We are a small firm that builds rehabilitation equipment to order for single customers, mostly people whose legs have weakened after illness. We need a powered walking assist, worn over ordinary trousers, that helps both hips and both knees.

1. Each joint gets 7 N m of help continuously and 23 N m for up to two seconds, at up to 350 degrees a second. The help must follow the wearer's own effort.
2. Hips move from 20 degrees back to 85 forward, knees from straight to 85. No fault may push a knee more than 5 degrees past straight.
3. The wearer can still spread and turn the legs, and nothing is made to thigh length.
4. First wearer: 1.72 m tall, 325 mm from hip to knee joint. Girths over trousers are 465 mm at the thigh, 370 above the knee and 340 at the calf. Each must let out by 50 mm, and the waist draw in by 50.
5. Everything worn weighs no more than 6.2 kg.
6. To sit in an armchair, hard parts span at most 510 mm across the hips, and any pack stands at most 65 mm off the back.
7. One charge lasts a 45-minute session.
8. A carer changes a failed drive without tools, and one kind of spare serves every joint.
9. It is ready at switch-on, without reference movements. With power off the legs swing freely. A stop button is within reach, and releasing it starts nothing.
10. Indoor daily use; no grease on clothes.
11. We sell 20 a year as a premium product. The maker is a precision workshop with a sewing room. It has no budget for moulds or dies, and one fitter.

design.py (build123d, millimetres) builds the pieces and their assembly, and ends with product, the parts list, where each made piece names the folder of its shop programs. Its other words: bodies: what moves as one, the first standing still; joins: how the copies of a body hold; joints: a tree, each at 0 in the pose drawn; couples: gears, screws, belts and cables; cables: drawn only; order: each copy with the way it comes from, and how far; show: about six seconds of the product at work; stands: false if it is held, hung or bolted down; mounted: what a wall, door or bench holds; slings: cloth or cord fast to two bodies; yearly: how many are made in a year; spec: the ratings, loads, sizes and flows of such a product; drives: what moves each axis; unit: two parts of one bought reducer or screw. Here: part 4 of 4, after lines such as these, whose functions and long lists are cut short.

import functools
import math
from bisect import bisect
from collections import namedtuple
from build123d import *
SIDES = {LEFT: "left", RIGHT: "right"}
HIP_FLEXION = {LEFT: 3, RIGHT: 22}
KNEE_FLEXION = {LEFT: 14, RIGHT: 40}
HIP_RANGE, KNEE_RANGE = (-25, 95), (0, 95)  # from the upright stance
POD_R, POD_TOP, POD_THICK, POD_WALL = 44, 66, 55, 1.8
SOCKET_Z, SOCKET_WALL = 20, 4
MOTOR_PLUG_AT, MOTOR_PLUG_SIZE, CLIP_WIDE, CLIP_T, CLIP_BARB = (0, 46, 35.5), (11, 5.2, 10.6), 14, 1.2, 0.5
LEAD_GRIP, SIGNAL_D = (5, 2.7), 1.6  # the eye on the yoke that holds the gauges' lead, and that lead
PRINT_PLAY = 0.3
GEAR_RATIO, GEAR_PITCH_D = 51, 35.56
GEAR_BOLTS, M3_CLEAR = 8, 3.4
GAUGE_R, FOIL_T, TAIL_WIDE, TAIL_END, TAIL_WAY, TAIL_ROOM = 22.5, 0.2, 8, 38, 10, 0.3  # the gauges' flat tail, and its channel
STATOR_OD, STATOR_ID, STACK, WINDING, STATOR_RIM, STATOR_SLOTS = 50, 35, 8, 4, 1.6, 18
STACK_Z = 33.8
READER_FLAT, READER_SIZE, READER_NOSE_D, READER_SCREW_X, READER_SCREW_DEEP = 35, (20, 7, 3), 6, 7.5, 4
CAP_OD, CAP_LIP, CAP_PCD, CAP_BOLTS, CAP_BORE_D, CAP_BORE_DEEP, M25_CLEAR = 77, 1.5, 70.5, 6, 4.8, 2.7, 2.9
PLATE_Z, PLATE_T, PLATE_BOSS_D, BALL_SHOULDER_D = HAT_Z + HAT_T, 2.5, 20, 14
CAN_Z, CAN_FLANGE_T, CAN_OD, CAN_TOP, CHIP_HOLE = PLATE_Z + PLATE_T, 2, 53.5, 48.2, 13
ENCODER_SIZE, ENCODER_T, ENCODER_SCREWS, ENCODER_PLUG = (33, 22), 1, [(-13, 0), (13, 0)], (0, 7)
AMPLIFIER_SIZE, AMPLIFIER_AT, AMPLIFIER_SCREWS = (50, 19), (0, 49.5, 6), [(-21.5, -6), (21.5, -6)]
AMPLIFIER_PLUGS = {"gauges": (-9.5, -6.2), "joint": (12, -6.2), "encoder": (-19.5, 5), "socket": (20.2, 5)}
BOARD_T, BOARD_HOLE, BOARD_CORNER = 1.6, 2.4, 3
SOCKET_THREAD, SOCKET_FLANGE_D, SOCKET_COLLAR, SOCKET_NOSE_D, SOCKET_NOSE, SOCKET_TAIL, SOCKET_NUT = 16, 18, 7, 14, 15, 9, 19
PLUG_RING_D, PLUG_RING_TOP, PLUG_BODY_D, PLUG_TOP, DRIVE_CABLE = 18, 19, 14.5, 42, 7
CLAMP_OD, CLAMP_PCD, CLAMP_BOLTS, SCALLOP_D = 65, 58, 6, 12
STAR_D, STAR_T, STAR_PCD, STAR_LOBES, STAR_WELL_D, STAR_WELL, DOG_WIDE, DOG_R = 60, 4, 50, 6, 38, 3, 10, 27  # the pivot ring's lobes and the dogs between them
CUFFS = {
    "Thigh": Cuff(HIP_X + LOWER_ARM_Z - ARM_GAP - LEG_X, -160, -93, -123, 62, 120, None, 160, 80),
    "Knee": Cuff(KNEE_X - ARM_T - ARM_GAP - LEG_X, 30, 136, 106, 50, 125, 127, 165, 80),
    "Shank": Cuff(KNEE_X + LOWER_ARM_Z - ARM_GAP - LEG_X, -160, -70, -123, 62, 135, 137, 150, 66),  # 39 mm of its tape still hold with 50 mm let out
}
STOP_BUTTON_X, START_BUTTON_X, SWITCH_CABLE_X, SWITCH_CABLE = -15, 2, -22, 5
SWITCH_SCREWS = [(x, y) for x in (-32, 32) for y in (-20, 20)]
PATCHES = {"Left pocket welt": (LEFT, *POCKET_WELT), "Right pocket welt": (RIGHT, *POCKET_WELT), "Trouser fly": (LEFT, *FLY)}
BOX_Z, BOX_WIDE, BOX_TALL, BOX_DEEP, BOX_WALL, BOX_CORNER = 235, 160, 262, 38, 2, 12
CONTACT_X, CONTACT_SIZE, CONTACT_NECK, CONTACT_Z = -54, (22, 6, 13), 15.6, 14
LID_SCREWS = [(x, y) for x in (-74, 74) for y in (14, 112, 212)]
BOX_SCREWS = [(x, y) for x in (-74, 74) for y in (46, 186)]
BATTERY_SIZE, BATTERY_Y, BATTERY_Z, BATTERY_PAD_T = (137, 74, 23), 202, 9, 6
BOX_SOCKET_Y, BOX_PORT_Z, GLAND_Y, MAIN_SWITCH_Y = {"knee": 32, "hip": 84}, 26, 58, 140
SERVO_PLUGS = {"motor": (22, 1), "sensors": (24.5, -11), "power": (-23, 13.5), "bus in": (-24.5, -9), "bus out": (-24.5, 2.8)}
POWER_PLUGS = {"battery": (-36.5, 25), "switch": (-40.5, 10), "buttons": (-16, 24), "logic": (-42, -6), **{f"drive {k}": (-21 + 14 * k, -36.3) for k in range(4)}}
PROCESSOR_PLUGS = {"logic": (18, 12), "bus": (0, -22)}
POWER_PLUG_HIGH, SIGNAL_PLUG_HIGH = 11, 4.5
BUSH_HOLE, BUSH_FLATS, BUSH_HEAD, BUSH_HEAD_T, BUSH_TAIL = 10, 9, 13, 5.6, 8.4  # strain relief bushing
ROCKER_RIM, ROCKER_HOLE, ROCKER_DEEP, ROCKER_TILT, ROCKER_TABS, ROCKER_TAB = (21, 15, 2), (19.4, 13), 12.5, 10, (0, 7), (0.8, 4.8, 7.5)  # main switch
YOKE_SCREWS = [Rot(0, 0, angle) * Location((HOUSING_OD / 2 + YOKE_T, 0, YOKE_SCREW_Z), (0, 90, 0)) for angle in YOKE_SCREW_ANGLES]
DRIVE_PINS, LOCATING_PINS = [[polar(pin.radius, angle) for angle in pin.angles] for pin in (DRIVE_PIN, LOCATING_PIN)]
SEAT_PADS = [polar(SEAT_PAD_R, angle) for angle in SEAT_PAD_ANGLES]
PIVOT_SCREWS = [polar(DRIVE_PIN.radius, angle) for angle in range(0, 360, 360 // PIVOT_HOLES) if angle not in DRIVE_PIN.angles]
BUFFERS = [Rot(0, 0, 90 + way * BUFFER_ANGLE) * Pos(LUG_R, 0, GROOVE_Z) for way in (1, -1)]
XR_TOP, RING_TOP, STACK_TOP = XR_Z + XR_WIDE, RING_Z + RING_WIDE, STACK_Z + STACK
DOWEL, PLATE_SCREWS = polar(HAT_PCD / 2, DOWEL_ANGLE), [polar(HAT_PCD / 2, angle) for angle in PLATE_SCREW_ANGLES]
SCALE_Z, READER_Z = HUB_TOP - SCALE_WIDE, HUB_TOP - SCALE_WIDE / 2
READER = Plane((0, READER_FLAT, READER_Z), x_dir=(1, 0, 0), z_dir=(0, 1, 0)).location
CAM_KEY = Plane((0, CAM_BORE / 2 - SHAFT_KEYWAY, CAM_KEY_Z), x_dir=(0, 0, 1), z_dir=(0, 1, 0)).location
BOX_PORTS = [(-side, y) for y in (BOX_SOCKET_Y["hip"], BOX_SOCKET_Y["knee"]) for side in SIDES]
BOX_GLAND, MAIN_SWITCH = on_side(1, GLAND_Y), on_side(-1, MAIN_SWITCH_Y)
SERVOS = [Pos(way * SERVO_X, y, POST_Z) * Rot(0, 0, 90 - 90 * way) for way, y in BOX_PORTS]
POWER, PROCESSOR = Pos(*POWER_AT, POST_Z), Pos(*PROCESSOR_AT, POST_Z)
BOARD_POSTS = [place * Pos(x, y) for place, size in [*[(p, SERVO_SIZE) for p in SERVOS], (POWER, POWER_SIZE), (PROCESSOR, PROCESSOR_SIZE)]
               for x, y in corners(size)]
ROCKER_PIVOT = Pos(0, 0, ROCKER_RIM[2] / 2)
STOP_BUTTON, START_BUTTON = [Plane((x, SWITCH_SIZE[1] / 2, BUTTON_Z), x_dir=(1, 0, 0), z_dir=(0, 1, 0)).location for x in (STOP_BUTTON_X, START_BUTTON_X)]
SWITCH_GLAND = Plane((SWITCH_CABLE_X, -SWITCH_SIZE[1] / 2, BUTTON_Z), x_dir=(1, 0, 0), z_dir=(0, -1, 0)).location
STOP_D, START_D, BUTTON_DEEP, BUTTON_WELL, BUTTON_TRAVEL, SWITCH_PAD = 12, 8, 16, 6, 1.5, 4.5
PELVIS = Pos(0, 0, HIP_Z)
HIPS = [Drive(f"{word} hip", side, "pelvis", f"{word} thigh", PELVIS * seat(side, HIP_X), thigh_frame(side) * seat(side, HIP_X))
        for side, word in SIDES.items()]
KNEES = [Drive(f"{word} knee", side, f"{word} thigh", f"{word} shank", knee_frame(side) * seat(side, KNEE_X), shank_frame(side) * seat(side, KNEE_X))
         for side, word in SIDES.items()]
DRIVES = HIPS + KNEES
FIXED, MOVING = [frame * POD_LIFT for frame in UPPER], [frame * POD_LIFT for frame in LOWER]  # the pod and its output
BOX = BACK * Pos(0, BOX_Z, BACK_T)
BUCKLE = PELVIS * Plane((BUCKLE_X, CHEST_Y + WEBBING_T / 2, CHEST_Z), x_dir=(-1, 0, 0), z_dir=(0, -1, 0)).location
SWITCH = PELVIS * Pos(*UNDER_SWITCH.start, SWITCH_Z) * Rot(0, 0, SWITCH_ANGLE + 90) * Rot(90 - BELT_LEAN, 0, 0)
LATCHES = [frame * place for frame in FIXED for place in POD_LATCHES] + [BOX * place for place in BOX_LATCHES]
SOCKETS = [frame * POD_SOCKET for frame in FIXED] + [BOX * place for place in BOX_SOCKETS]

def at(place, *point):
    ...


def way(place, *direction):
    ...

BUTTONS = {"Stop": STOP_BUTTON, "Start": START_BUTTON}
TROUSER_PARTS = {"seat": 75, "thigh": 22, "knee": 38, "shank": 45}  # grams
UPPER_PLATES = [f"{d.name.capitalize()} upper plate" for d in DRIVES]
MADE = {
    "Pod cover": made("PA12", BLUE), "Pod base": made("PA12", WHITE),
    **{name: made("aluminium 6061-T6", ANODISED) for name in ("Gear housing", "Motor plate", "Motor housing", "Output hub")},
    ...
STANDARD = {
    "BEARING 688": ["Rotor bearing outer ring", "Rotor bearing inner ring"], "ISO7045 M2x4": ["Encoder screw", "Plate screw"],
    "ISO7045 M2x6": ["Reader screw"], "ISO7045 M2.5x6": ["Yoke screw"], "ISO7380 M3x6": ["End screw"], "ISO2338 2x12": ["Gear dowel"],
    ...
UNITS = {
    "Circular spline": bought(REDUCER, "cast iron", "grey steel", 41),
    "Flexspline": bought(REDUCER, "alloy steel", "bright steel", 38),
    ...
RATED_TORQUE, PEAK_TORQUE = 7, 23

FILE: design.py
# Copies in each of the four drives: on the link above, on the rotor and on the link below.
ABOVE = {"Pod cover": 1, "Pod base": 1, "Gear housing": 1, "Bearing cap": 1, "Motor plate": 1, "Motor housing": 1, "Stator stack": 1, "Stator windings": 1,
         "Rotor bearing outer ring": 2, "Wave washer": 1, "Plate screw": len(PLATE_SCREWS), "Motor socket": 1, "Motor plug": 1,
         "Encoder board": 1, "Encoder screw": 2, "Flexspline": 1, "Torque gauges": 1, "Output bearing outer ring": 1, "Gear screw": GEAR_BOLTS,
         "Cap screw": CAP_BOLTS, "Lip seal": 1, "Gear dowel": 1, "Flange O-ring": 1, "Joint encoder reader": 1, "Reader screw": 2,
         "Locating pin": len(LOCATING_PINS), "Amplifier board": 1, "Amplifier screw": 2, "Base screw": 2, "Drive socket": 1, "Socket nut": 1, "Drive plug": 1,
         "Plug ring": 1, "Latch base": 2, "Latch lever": 2, "Latch bail": 2, "Cover screw": 2, "Latch screw": 2, "Catch plate": 2, "Catch screw": 4,
         "Locating bush": len(LOCATING_PINS), "Seat pad": len(SEAT_PADS), "Key magnet": 1, "Outer shim": 1, "Yoke screw": len(YOKE_SCREWS),
         "Pivot bearing outer ring": 1, "Bearing sleeve": 1, "Outer clamp": 1, "Clamp screw": CLAMP_BOLTS}
ROTOR = {"Motor rotor": 1, "Rotor shaft": 1, "Rotor bearing inner ring": 2, "Encoder magnet": 1, "Wave generator": 1, "Cam key": 1, "End washer": 1,
         "End screw": 1}
BELOW = {"Circular spline": 1, "Output bearing inner ring": 1, "Output flange": 1, "Output hub": 1, "Output screw": GEAR_BOLTS, "Joint encoder ring": 1,
         "Drive pin": len(DRIVE_PINS), "Inner shim": 1, "Pivot ring": 1, "Pivot bearing inner ring": 1, "Inner clamp": 1, "Pivot screw": len(PIVOT_SCREWS),
         "Lower plate screw": STAR_LOBES, "Stop buffer": len(BUFFERS)}
UPPERS = [f"{name}-1" for name in UPPER_PLATES]
LOWERS = [f"{joint} lower plate-{n}" for joint in ("Hip", "Knee") for n in (1, 2)]


def of(k, *names):
    """The copies of these pieces in drive k."""
    counts = ABOVE | ROTOR | BELOW
    return [f"{name}-{k * counts[name] + i + 1}" for name in names for i in range(counts[name])]


def numbered(name, first, last):
    return [f"{name}-{i}" for i in range(first, last + 1)]


def cuff_plate(name, i):
    return {"Thigh": LOWERS[i], "Knee": UPPERS[i + 2], "Shank": LOWERS[i + 2]}[name]


def cuff_set(name, i):
    """The cuff, its elastic if it has one, its strap and its tape."""
    cuff = f"{list(SIDES.values())[i].title()} knee cuff-1" if name == "Knee" else f"{name} cuff-{i + 1}"
    return [cuff, *[f"{name} {part}-{i + 1}" for part in ("elastic", "strap", "tape") if part != "elastic" or CUFFS[name].elastic]]


def trouser(i, part):
    return f"{list(SIDES.values())[i].title()} trouser {part}-1"


BODIES = {"pelvis": ["Outer belt-1"], "rocker": ["Main switch rocker-1"]}
for i, word in enumerate(SIDES.values()):
    BODIES[f"{word} thigh"] = [*of(i, *BELOW), LOWERS[i], *cuff_set("Thigh", i), trouser(i, "thigh"), trouser(i, "knee"), *cuff_set("Knee", i), UPPERS[i + 2],
                               *of(i + 2, *ABOVE)]
    BODIES[f"{word} shank"] = [*of(i + 2, *BELOW), LOWERS[i + 2], *cuff_set("Shank", i), trouser(i, "shank")]
BODIES |= {f"{d.name} rotor": of(k, *ROTOR) for k, d in enumerate(DRIVES)} | {f"{name.lower()} button": [f"{name} button-1"] for name in BUTTONS}

# Each tape is a closed pair: its hook half is sewn or stuck to one face and its loop half to the other, and the fitter parts the halves to set the robot.
# The cuffs are only strapped round the trousers, at the wearer's own thigh length. Each leg strap's fixed end is sewn to its cuff's lap.
# The chest strap and the side straps are threaded through their buckles, where their own pull jams them.
# Every machine screw has threadlocker, which also seals the output flange's tapped holes, and the bearing cap and the motor plate, with the gauges' tail, lie on flange sealant; neither is listed
JOINS = [["Outer belt-1", "Outer belt core-1", "sew"], ["Inner belt core-1", "Belt pad-1", "glue"],
         *[[tape, cloth, "sew"] for tape in numbered("Flap tape", 1, 2) for cloth in ("Outer belt-1", "Belt flap-1")],
         *[[f"Band tape-{n}", cloth, "sew"] for n, band in enumerate((1, 2, 2, 1), 1) for cloth in ("Outer belt-1", f"Tension band-{band}")],
         ["Belt flap-1", "Switch box tape-1", "sew"], ["Switch box tape-1", "Switch box back-1", "glue"],
         ["Back plate-1", "Back pad-1", "glue"], ["Battery hatch-1", "Battery pad-1", "glue"], ["Control box-1", "Main switch-1", "snap"],
         ["Control box-1", "Relief bush-1", "snap"], ["Switch box-1", "Relief bush-2", "snap"],
         ["Chest strap-1", "Right shoulder strap-1", "sew"], ["Chest tab-1", "Left shoulder strap-1", "sew"],
         ["Chest tab-1", "Buckle socket-1", "sew"], ["Chest strap-1", "Chest keeper-1", "sew"]]
for k in range(len(DRIVES)):
    for host, guest, how in [("Motor housing", "Stator stack", "glue"), ("Rotor shaft", "Motor rotor", "glue"), ("Rotor shaft", "Encoder magnet", "glue"),
                             ("Rotor shaft", "Rotor bearing inner ring", "press"),
                             ("Flexspline", "Torque gauges", "glue"), ("Bearing cap", "Lip seal", "press"), ("Bearing cap", "Locating pin", "press"),
                             ("Output flange", "Drive pin", "press"), ("Output hub", "Joint encoder ring", "glue"), ("Gear housing", "Gear dowel", "press"),
                             ("Pod cover", "Motor socket", "snap"), ("Pod cover", "Motor plug", "snap")]:
        JOINS += [[*of(k, host), copy, how] for copy in of(k, guest)]
    JOINS += [[UPPERS[k], copy, "glue"] for copy in of(k, "Bearing sleeve", "Locating bush", "Seat pad", "Key magnet")]
    JOINS += [[LOWERS[k], copy, "glue"] for copy in of(k, "Pivot ring", "Stop buffer")]
    JOINS += [[*of(k, "Motor plate"), of(k, "Rotor bearing outer ring")[0], "glue"]]  # this bearing takes the cam's thrust both ways
for i, word in enumerate(SIDES.values()):
    n, shoulder = i + 1, f"{word.title()} shoulder strap-1"
    JOINS += [[a, b, "sew"] for a, b in [(shoulder, "Back plate-1"), (shoulder, f"Lock tab-{n}"), (f"Lock tab-{n}", f"Ladder lock-{n}"),
                                         (f"Side strap-{n}", "Back plate-1"), (shoulder, f"Shoulder loop-{n}"), (shoulder, f"Shoulder patch-{n}")]]
    for face in ("Outer", "Inner"):
        JOINS += [[UPPERS[i], f"{face} hook tape-{n}", "glue"], [f"{face} hook tape-{n}", f"{face} belt core-1", "sew"]]
    for name, covers in zip(CUFFS, zip(TROUSER_PARTS, list(TROUSER_PARTS)[1:])):
        cuff, *layers, tape = cuff_set(name, i)
        JOINS += [[cuff, copy, "sew"] for copy in (cuff_plate(name, i), *layers)] + [[layers[-1], tape, "sew"]]
        JOINS += [[cuff, trouser(i, part), "tie"] for part in covers]


# ---------------------------------------------------------------- order of assembly
def put(copies, place=None, direction=(0, 0, 1), travel=60):
    copies = [copies] if isinstance(copies, str) else copies
    return {"put": copies, "from": way(place, *direction), "travel": travel} if place else {"put": copies}


def wrap(copy):  # belt layers, cuffs and straps are wrapped on
    return {"put": [copy], "in_place": "wound"}


def threaded(copy):  # webbing goes through its buckle
    return {"put": [copy], "in_place": "threaded"}


def group(name, *steps):
    return {"group": name, "steps": list(steps)}


OUT, IN = (0, 0, 1), (0, 0, -1)


def pod_steps(k):
    """Builds one motor pod aside. The dowel clocks flexspline and motor, and the cam then goes on to its key through the flexspline's toothed end.
    The sensors are plugged in the open, and the cover's two long leads last, with the cover lying beside the pod."""
    d, f = DRIVES[k], FIXED[k]
    bearings = list(zip(of(k, "Rotor bearing outer ring"), of(k, "Rotor bearing inner ring")))
    return [
        group(f"{d.name} rotor", put(of(k, "Rotor shaft")), put(of(k, "Motor rotor"), f), put(of(k, "Encoder magnet"), f), put(list(bearings[0]), f, IN),
              put(list(bearings[1]), f)),
        group(f"{d.name} motor", put(of(k, "Motor housing")), put(of(k, "Stator stack", "Stator windings"), f, IN), put(of(k, "Wave washer"), f, IN),
              put(f"@{d.name} rotor", f, IN), put(of(k, "Motor plate"), f, IN), put(of(k, "Plate screw"), f),
              put(of(k, "Cam key"), f * CAM_KEY), put(of(k, "Encoder board"), f), put(of(k, "Encoder screw"), f)),
        group(f"{d.name} output", put(of(k, "Output flange")), put(of(k, "Drive pin"), f, IN),
              put(of(k, "Output bearing outer ring", "Output bearing inner ring"), f), put(of(k, "Circular spline"), f), put(of(k, "Inner shim"), f),
              put(of(k, "Output hub"), f), put(of(k, "Output screw"), f), put(of(k, "Joint encoder ring"), f)),
        group(f"{d.name} cap", put(of(k, "Bearing cap")), put(of(k, "Lip seal"), f, IN), put(of(k, "Locating pin"), f, IN)),
        group(f"{d.name} torque sensor", put(of(k, "Flexspline")), put(of(k, "Torque gauges"), f)),
        group(f"{d.name} cover", put(of(k, "Pod cover")), put(of(k, "Drive socket"), SOCKETS[k]),
              {"put": of(k, "Socket nut"), "path": [way(SOCKETS[k], 0, 0, -6), way(f, 0, 0, -40)]}, put(of(k, "Motor socket", "Motor plug"), f, IN)),
        group(f"{d.name} pod", put(of(k, "Gear housing")), put(of(k, "Gear dowel"), f), put(of(k, "Flange O-ring"), f), put(f"@{d.name} torque sensor", f),
              put(f"@{d.name} motor", f), put(of(k, "Gear screw"), f),
              put(of(k, "Wave generator"), f, IN), put(of(k, "End washer"), f, IN), put(of(k, "End screw"), f, IN),
              put(of(k, "Outer shim"), f, IN), put(f"@{d.name} output", f, IN), put(f"@{d.name} cap", f, IN), put(of(k, "Cap screw"), f, IN),
              put(of(k, "Joint encoder reader"), f * READER), put(of(k, "Reader screw"), f * READER),
              put(of(k, "Pod base"), f * READER), *[put(copy, f * place) for copy, place in zip(of(k, "Yoke screw"), YOKE_SCREWS)],
              {"put": of(k, "Amplifier board"), "path": [way(f, 0, 0, 1), way(f, 0, 40, 0)]}, put(of(k, "Amplifier screw"), f),
              put(f"@{d.name} cover", f), put(of(k, "Base screw"), f, IN)),
    ]


def frame_steps(k):
    """Builds one joint frame with its cuffs aside."""
    d, f, i = DRIVES[k], FIXED[k], k % 2
    cuffs = ["Thigh"] if d in HIPS else ["Knee", "Shank"]
    return [
        group(f"{d.name} pivot", put(of(k, "Bearing sleeve")), put(of(k, "Pivot bearing outer ring", "Pivot bearing inner ring"), f),
              put(of(k, "Pivot ring"), f, IN), put(of(k, "Inner clamp"), f), put(of(k, "Pivot screw"), f)),
        group(f"{d.name} lower plate", put(LOWERS[k]), put(of(k, "Stop buffer"), f)),
        group(f"{d.name} frame", put(UPPERS[k]), put(f"@{d.name} pivot", f, IN), put(of(k, "Outer clamp"), f), put(of(k, "Clamp screw"), f),
              put(of(k, "Locating bush", "Seat pad", "Key magnet"), f), put(f"@{d.name} lower plate", f, IN), put(of(k, "Lower plate screw"), f, IN),
              *catch_steps(2 * k + 1, 2 * k + 2),
              *[put(f"{face} hook tape-{i + 1}", f, direction) for face, direction in (("Outer", OUT), ("Inner", IN)) if d in HIPS],
              *[wrap(copy) for name in cuffs for copy in cuff_set(name, i)]),
    ]


def catch_steps(*numbers):
    return [step for n in numbers for step in (put(f"Catch plate-{n}", LATCHES[n - 1]), put(numbered("Catch screw", 2 * n - 1, 2 * n), LATCHES[n - 1]))]


def latch_steps(*numbers):
    steps = []
    for n in numbers:
        place, on_box = LATCHES[n - 1], n - 2 * len(DRIVES)
        screws = numbered("Box latch screw", 2 * on_box - 1, 2 * on_box) if on_box > 0 else [f"Cover screw-{n}", f"Latch screw-{n}"]
        steps += [{"put": [f"Latch {part}-{n}" for part in ("base", "lever", "bail")], "path": [way(place, 2.2, 0, 0), way(place, 0, 0, 30)]},
                  put(screws, place)]
    return steps


def plug_step(n):
    return put([f"Drive plug-{n}", f"Plug ring-{n}"], SOCKETS[n - 1], OUT, 30)


BOX_STEPS = [
    put("Control box-1"),
    *[step for n in range(5, 9) for step in (put(f"Drive socket-{n}", SOCKETS[n - 1]), put(f"Socket nut-{n}", SOCKETS[n - 1], IN, 15))],
    put([*numbered("Servo board", 1, 4), "Power board-1", "Processor board-1"], BOX), put(numbered("Board screw", 1, len(BOARD_POSTS)), BOX),
    put(["Main switch-1", "Main switch rocker-1"], BOX * MAIN_SWITCH), put("Relief bush-1", BOX * BOX_GLAND), put("Battery connector-1", BOX),
    put("Box lid-1", BOX), put(numbered("Lid screw", 1, len(LID_SCREWS)), BOX), put("Back plate-1", BOX, IN),
    put(numbered("Box screw", 1, len(BOX_SCREWS)), BOX, IN), put("Back pad-1", BOX, IN),
    put("Battery-1", BOX, (0, 1, 0), 90), put("@hatch", BOX, (0, 1, 0)),
    *latch_steps(9, 10),
    put(["Left shoulder strap-1", "Right shoulder strap-1"], BOX, IN),
    *[put(f"@{word} side strap", PELVIS, (side, 0, 0)) for side, word in SIDES.items()],
    put([*numbered("Shoulder loop", 1, 2), *numbered("Shoulder patch", 1, 2)], PELVIS), put("@chest strap", BUCKLE),
]
SWITCH_STEPS = [
    put("Switch box-1"),
    *[step for name, place in BUTTONS.items() for step in (put([f"{name} switch-1", f"{name} button-1"], SWITCH * place),
        put(f"{name} switch nut-1", SWITCH * place, IN, 20))],
    put("Relief bush-2", SWITCH * SWITCH_GLAND), put("Switch box back-1", SWITCH, IN), put(numbered("Switch box screw", 1, len(SWITCH_SCREWS)), SWITCH, IN),
    put("Switch box tape-1", SWITCH, IN),
]
ORDER = [
    *[step for k in range(len(DRIVES)) for step in (*pod_steps(k), *frame_steps(k))],
    group("hatch", put("Battery hatch-1"), put("Battery pad-1", BOX, (0, -1, 0)), *catch_steps(9, 10)),
    group("chest strap", put(["Buckle socket-1", "Buckle plug-1"]), threaded("Chest strap-1"), threaded("Chest tab-1"), put("Chest keeper-1", BUCKLE, (1, 0, 0), 90)),
    *[group(f"{word} side strap", put(f"Ladder lock-{n}"), threaded(f"Lock tab-{n}"), threaded(f"Side strap-{n}")) for n, word in enumerate(SIDES.values(), 1)],
    group("pack", *BOX_STEPS), group("switch box", *SWITCH_STEPS),
    put([*[trouser(i, part) for i in range(len(SIDES)) for part in TROUSER_PARTS], *[f"{name}-1" for name in PATCHES]]),
    wrap("Belt pad-1"), wrap("Inner belt core-1"),
    *[put(f"@{d.name} frame", d.fixed, OUT, 200) for d in DRIVES],
    *[wrap(copy) for copy in ("Outer belt core-1", "Outer belt-1", *numbered("Band tape", 1, 4), *numbered("Tension band", 1, 2), *numbered("Flap tape", 1, 2),
                              "Belt flap-1")],
    *[step for k, d in enumerate(DRIVES) for step in (put(f"@{d.name} pod", d.fixed), *latch_steps(2 * k + 1, 2 * k + 2))],
    put("@switch box", SWITCH), put("@pack", PELVIS, OUT, 300),
    *[plug_step(n) for n in range(1, len(SOCKETS) + 1)],
]


# ---------------------------------------------------------------- cables
def cable(d, finish, *spots):
    """spots: body, point and, at ends and holes, a direction; elsewhere it heads from the spot before to the one after."""
    headings = [Vector(spot[2]) if len(spot) > 2 else Vector(spots[k + 1][1]) - Vector(spots[k - 1][1]) for k, spot in enumerate(spots)]
    return {"d": d, "finish": finish, "through": [[spot[0], spot[1], [round(v, 3) for v in heading.normalized()]] for spot, heading in zip(spots, headings)]}


def spots(body, place, *points):
    """Points, or points with their directions, in the coordinates of a place."""
    return [(body, at(place, *p[0]), way(place, *p[1])) if len(p) == 2 else (body, at(place, *p)) for p in points]


def mouth(place, plugs, name, high, aside=(0, 0)):
    """The top of a plug on a board."""
    return tuple((place * Pos(*plugs[name], BOARD_T + high) * Pos(*aside)).position)


PLUS_X, MINUS_X, PLUS_Y, MINUS_Y = (1, 0, 0), (-1, 0, 0), (0, 1, 0), (0, -1, 0)
PHASES, POLES, SIGNAL = {-1: "red rubber", 0: "white rubber", 1: "blue rubber"}, {-1: "red rubber", 1: "black rubber"}, "grey rubber"
PHASE_D, SUPPLY_D, BATTERY_D, CORE_D, PLUG_PITCH = 1.5, 1.8, 3.2, 1.2, 3.96
# Ways of the four drive cables, from the hip axis and for the wearer's left side: behind the arms, and in a loose loop to each knee.
DRIVE_WAYS = [[(163, 140, 280), (168, 100, 190), (185, 38, 158)], [(170, 135, 278), (203, 85, 200), (200, 28, 160)],
              [(165, 140, 235), (205, 110, 110), (222, 70, -41), (258, 55, -127), (202, 12, -168)],
              [(165, 140, 235), (215, 105, 110), (245, 78, 0), (287, 55, -91), (240, -25, -150)]]


def drive_cable(k):
    d, tail = DRIVES[k], (0, 0, PLUG_TOP - 6)
    loop = [spots("pelvis" if z > -60 else d.above, PELVIS, (d.side * x, y, z))[0] for x, y, z in DRIVE_WAYS[k]]
    return cable(DRIVE_CABLE, "black rubber", *spots("pelvis", SOCKETS[k + 4], (tail, OUT), ((0, 0, PLUG_TOP + 2), OUT)), *loop,
                 *spots(d.above, SOCKETS[k], ((0, 0, PLUG_TOP + 2), IN), (tail, IN)))


def pod_leads(k):
    """The motor's leads and the socket's signal lead have loops, so that the cover lifts clear before they are unplugged."""
    def lead(d, finish, *points):
        return cable(d, finish, *spots(DRIVES[k].above, FIXED[k], *points))

    amplifier, rear, coils = Pos(*AMPLIFIER_AT), POD_TOP + 0.3 - SOCKET_TAIL, STATOR_OD / 2 - STATOR_RIM
    gauges, joint, encoder, socket = [mouth(amplifier, AMPLIFIER_PLUGS, name, SIGNAL_PLUG_HIGH) for name in AMPLIFIER_PLUGS]
    _, y, z = MOTOR_PLUG_AT
    return [
        *[lead(PHASE_D, finish, ((1.8 * i, coils, STACK_TOP + 2.4), PLUS_Y), ((1.8 * i, 28, STACK_TOP + 2.4), PLUS_Y), ((-12, 38 + 1.7 * i, 42), (-1, 0.15, -0.35)),
               ((-28, 40 + 1.7 * i, 24), IN), ((-23, 43 + 1.7 * i, 17), (1, 0.5, 0)), ((-17.5, y + 1.7 * i, 24), OUT), ((-MOTOR_PLUG_SIZE[0], y, z + 3.5 * i), PLUS_X))
          for i, finish in PHASES.items()],
        *[lead(PHASE_D, finish, ((MOTOR_PLUG_SIZE[0], y, z + 3.5 * i), PLUS_X), ((19 + 1.7 * i, y, 26), IN), ((10, y + 2, SOCKET_Z - 2 - 1.7 * i), (-1, 0.3, 0)),
               ((-1 - 3 * i, rear, SOCKET_Z - 2), PLUS_Y)) for i, finish in PHASES.items()],
        lead(SIGNAL_D, SIGNAL, ((ENCODER_PLUG[0], ENCODER_PLUG[1] + 2, CAN_TOP + ENCODER_T + 1.5), PLUS_Y), ((-5, 24, CAN_TOP + 1.6), (-0.5, 1, -0.1)),
             ((-21, 33, 41), (-0.7, 0.5, -0.8)), ((-24, 50, 31), (0.4, 0.8, -0.6)), ((*encoder[:2], 19), IN), (encoder, IN)),
        lead(SIGNAL_D, SIGNAL, ((0, TAIL_END, PLATE_Z + FOIL_T / 2), PLUS_Y), ((0, TAIL_END + 4, PLATE_Z + FOIL_T / 2), PLUS_Y), ((-4.5, 50, 25), (-1, 0, -0.3)),
             ((-9, 46, 22), (-0.3, -1, -0.8)), ((*gauges[:2], 16), IN), (gauges, IN)),
        lead(SIGNAL_D, SIGNAL, ((0, READER_FLAT + READER_SIZE[2], READER_Z), PLUS_Y), ((1, 44, 18), (0.2, 0.3, 1)), ((6.5, 44, 24), PLUS_X),
             ((*joint[:2], 18), IN), (joint, IN)),
        lead(SIGNAL_D, SIGNAL, (socket, OUT), (24, 48, 24), (29, 31, 34), (33, 15, 37), ((32, 8, 41), (-0.5, 0, 1)), (26, 16, 44.5), (21, 30, 42), (22, 43, 36),
             (15, 52.5, 31), ((7, 52, 27), (-1, 0, -0.6)), ((4, rear, SOCKET_Z + 3.5), PLUS_Y)),
    ]


def box_lead(d, finish, *points):
    return cable(d, finish, *spots("pelvis", BOX, *points))


def arch(start, end, top):
    """Points of a lead that rises from one plug, runs at a height and comes down on another."""
    span = Vector(end) - Vector(*start[:2], end[2])
    run, bend = span.normalized(), min(10, 0.4 * span.length)
    return [(start, OUT), *[(tuple(Vector(*p[:2], top) + run * reach), tuple(run)) for p, reach in ((start, bend), (end, -bend))], (end, IN)]


def servo_leads(k):
    (side, y), place = BOX_PORTS[k], SERVOS[k]
    rear, outward = side * (BOX_WIDE / 2 - SOCKET_TAIL), (side, 0, 0)
    return [
        *[box_lead(PHASE_D, finish, (mouth(place, SERVO_PLUGS, "motor", POWER_PLUG_HIGH + 3, (0, i * PLUG_PITCH / 2)), OUT),
                   ((rear, y + side * (3 * i + 1), BOX_PORT_Z + 3), outward)) for i, finish in PHASES.items()],
        box_lead(SIGNAL_D, SIGNAL, (mouth(place, SERVO_PLUGS, "sensors", SIGNAL_PLUG_HIGH), OUT), ((rear, y - side * 3, BOX_PORT_Z - 3), outward)),
        *[box_lead(SUPPLY_D, finish, *arch(mouth(POWER, POWER_PLUGS, f"drive {(0, 2, 1, 3)[k]}", POWER_PLUG_HIGH, (i * PLUG_PITCH / 2, 0)),
                                           mouth(place, SERVO_PLUGS, "power", POWER_PLUG_HIGH, (0, i * PLUG_PITCH / 2)), 29 + 2.5 * k))
          for i, finish in POLES.items()],
    ]


def switch_lead(place, x, y):
    """A core of the switch cable from the relief bush to a terminal of a push button."""
    return cable(CORE_D, SIGNAL, *spots("pelvis", SWITCH * SWITCH_GLAND, ((x, y, -BUSH_TAIL), IN)),
                 *spots("pelvis", SWITCH * place, ((2 * x, 2 * y, -BUTTON_DEEP), OUT)))


BUS = [mouth(PROCESSOR, PROCESSOR_PLUGS, "bus", SIGNAL_PLUG_HIGH),
       *[mouth(SERVOS[k], SERVO_PLUGS, plug, SIGNAL_PLUG_HIGH) for k in (0, 2, 3, 1) for plug in ("bus in", "bus out")]]
CONTACT_Y = BATTERY_Y - BOX_WALL - PRINT_PLAY / 2 - CONTACT_SIZE[1]

# Rails
#   battery  25.2 V (21 to 29.4), 30 A: battery connector, 30 A fuse on the power board
#   control  battery volts, 1 A fuse and then the main switch: the 5 V converters, and the relays' coils by the switch cable. It reaches the servo boards
#            by the logic and CAN leads, so controllers and encoders run on through a stop.
#   logic    5 V, 1 A: converter on the power board; logic lead to the processor board
#   drives   battery volts, 4 x 3.3 A; each servo board holds its own draw to 7.5 A, so 30 A in all, which gives all four their peak torque up to 100 deg/s.
#            Two 30 A relays in series, precharge, bleeder, brake chopper and an 8 A fuse for each drive on the power board; two supply leads to each servo board
#   sensors  5 V, 1 A: converter on each servo board; sensor lead and drive cable to its pod
#   3.3 V    a regulator on each of the processor, servo and amplifier boards; the rotor encoder and the gauges have it from the amplifier board
# Each motor: three half bridges and two shunts on its servo board, three phase leads in the box, the drive cable, the inline connector and the motor's leads.
#   It draws 3.7 A at the rated torque and 12 A at the peak, which its servo board limits to two seconds. No brakes, no fan.
#   The servo board cuts the torque as soon as the joint encoder passes an end of the range, or the gauges read more than the peak.
# Each rotor encoder, joint encoder and set of gauges: a lead to the amplifier board. That sends both absolute angles, the torque and the joint's key
#   as RS-485 data by the socket lead and the drive cable, so any pod and any cable may serve any joint.
# The processor reaches the four servo boards by a chain of CAN leads, each from one board's bus out to the next one's bus in.
#   The processor board ends the bus with 120 ohms, and so does the last servo board, on which the terminator's switch is set.
# Stop button, by the switch cable: one normally closed contact feeds both relays' coils; the other clears the run latch, as the watchdog does,
#   which drops both relays and, by the RUN core of the CAN leads, the enable of every bridge.
# Start button: the switch cable to the power board, where it alone sets the run latch, and the logic lead to the processor.
CABLES = [
    *[drive_cable(k) for k in range(len(DRIVES))],
    *[lead for k in range(len(DRIVES)) for lead in (*pod_leads(k), *servo_leads(k))],
    *[box_lead(SIGNAL_D, SIGNAL, *arch(a, b, 24)) for a, b in zip(BUS[::2], BUS[1::2])],
    box_lead(SIGNAL_D, SIGNAL, (mouth(POWER, POWER_PLUGS, "logic", SIGNAL_PLUG_HIGH), OUT), ((-24.5, 153, 25), (-11, 8, 0)),
             (mouth(PROCESSOR, PROCESSOR_PLUGS, "logic", SIGNAL_PLUG_HIGH), IN)),
    *[box_lead(BATTERY_D, finish, ((CONTACT_X - 5 * i, CONTACT_Y, CONTACT_Z + 4), MINUS_Y),
               (mouth(POWER, POWER_PLUGS, "battery", SIGNAL_PLUG_HIGH, (-5, -3.6 * i)), PLUS_X)) for i, finish in POLES.items()],
    *[box_lead(PHASE_D, "red rubber", ((ROCKER_DEEP + ROCKER_TAB[2] - BOX_WIDE / 2, MAIN_SWITCH_Y + tab, BOX_PORT_Z), PLUS_X),
               ((-30, MAIN_SWITCH_Y + 18 + 2 * i, BOX_PORT_Z + 5), (1, 0.8, 0)),
               (mouth(POWER, POWER_PLUGS, "switch", POWER_PLUG_HIGH, (0, i * PLUG_PITCH / 2)), IN)) for i, tab in zip(POLES, ROCKER_TABS)],
    cable(SWITCH_CABLE, "black rubber", *spots("pelvis", SWITCH * SWITCH_GLAND, ((0, 0, -BUSH_TAIL), OUT), ((0, 0, BUSH_HEAD_T), OUT)),
          *spots("pelvis", PELVIS, (-105, -112, 70), (-150, -76, 49), (-205, -60, 29), (-246, -15, 28), (-243, 40, 62), (-205, 100, 165), (-165, 142, 270)),
          *spots("pelvis", BOX * BOX_GLAND, ((0, 0, 30), IN), ((0, 0, -BUSH_TAIL), IN))),
    box_lead(SIGNAL_D, SIGNAL, ((BOX_WIDE / 2 - BUSH_TAIL, GLAND_Y, BOX_PORT_Z), MINUS_X), (50, 66, 36), ((35, 100, 38), PLUS_Y), (9, 160, 37),
             (mouth(POWER, POWER_PLUGS, "buttons", SIGNAL_PLUG_HIGH), IN)),
    *[switch_lead(place, x, y) for place, y in ((STOP_BUTTON, 1.3), (STOP_BUTTON, 0), (START_BUTTON, -1.3)) for x in (-0.8, 0.8)],
]

# One stride: flexion of hip and knee at every eighth of it, from heel strike.
STRIDE = [(28, 5), (22, 18), (8, 10), (-6, 6), (-14, 14), (-4, 48), (20, 64), (31, 28)]


def stance(angles):
    return {"move": {name: value for (side, word), (hip, knee) in zip(SIDES.items(), angles)
                     for name, value in ((f"{word} hip", hip - HIP_FLEXION[side]), (f"{word} knee", knee - KNEE_FLEXION[side]))}}

product = {
    "name": "Wearable walking assist robot",
    "yearly": 20,
    "pieces": {**{name: {"folder": name.lower().replace(" ", "_"), **entry} for name, entry in MADE.items()},
               **{name: {"bought": size} for size, names in STANDARD.items() for name in names}, **UNITS},
    "bodies": BODIES,
    "joins": JOINS,
    "joints": [
        *[{"name": d.name, "type": "hinge", "on": d.above, "moves": d.below, "at": at(d.fixed, 0, 0, 0), "axis": [-1, 0, 0],
           "range": [a - HIP_FLEXION[d.side] for a in HIP_RANGE]} for d in HIPS],
        *[{"name": d.name, "type": "hinge", "on": d.above, "moves": d.below, "at": at(d.fixed, 0, 0, 0), "axis": [1, 0, 0],
           "range": [a - KNEE_FLEXION[d.side] for a in KNEE_RANGE]} for d in KNEES],
        *[{"name": f"{d.name} rotor", "type": "hinge", "on": d.above, "moves": f"{d.name} rotor", "at": at(d.fixed, 0, 0, STACK_Z),
           "axis": [-1 if d in HIPS else 1, 0, 0]} for d in DRIVES],
        *[{"name": f"{name.lower()} button", "type": "slide", "on": "pelvis", "moves": f"{name.lower()} button", "at": at(SWITCH * place, 0, 0, 0),
           "axis": way(SWITCH * place, *IN), "range": [0, BUTTON_TRAVEL]}
          for name, place in BUTTONS.items()],
        {"name": "main switch", "type": "hinge", "on": "pelvis", "moves": "rocker", "at": at(BOX * MAIN_SWITCH * ROCKER_PIVOT, 0, 0, 0),
         "axis": way(BOX * MAIN_SWITCH, *PLUS_Y), "range": [0, 2 * ROCKER_TILT]},
    ],
    "couples": [{"follows": f"{d.name} rotor", "drive": d.name, "ratio": GEAR_RATIO, "between": of(k, "Wave generator", "Circular spline"), "unit": True}
                for k, d in enumerate(DRIVES)],
    # The motor gives 9.6 N m and 27 N m at its peak through 51 to 1 at 75%; the gear's own ratings are the limit.
    "drives": [{"joint": d.name, "by": of(k, "Stator stack", "Motor rotor"), "rated": RATED_TORQUE, "peak": PEAK_TORQUE, "speed": 350, "brake": False}
               for k, d in enumerate(DRIVES)],
    "slings": [sling for i, word in enumerate(SIDES.values())
               for sling in ([trouser(i, "seat"), "pelvis", f"{word} thigh"], [trouser(i, "knee"), f"{word} thigh", f"{word} shank"])],
    "cables": CABLES,
    "order": ORDER,
    "show": [{**stance([STRIDE[k % 8], STRIDE[(k + 4) % 8]]), "seconds": 0.25, "steady": True} for k in range(3, 27)],
    "stands": False,
    "mounted": ["Belt pad-1", "Back pad-1"],  # the wearer carries both
    "spec": {"grams": 6200, "volts": 25.2, "loads": [{"joint": d.name, "newton_metres": PEAK_TORQUE} for d in DRIVES]},
}
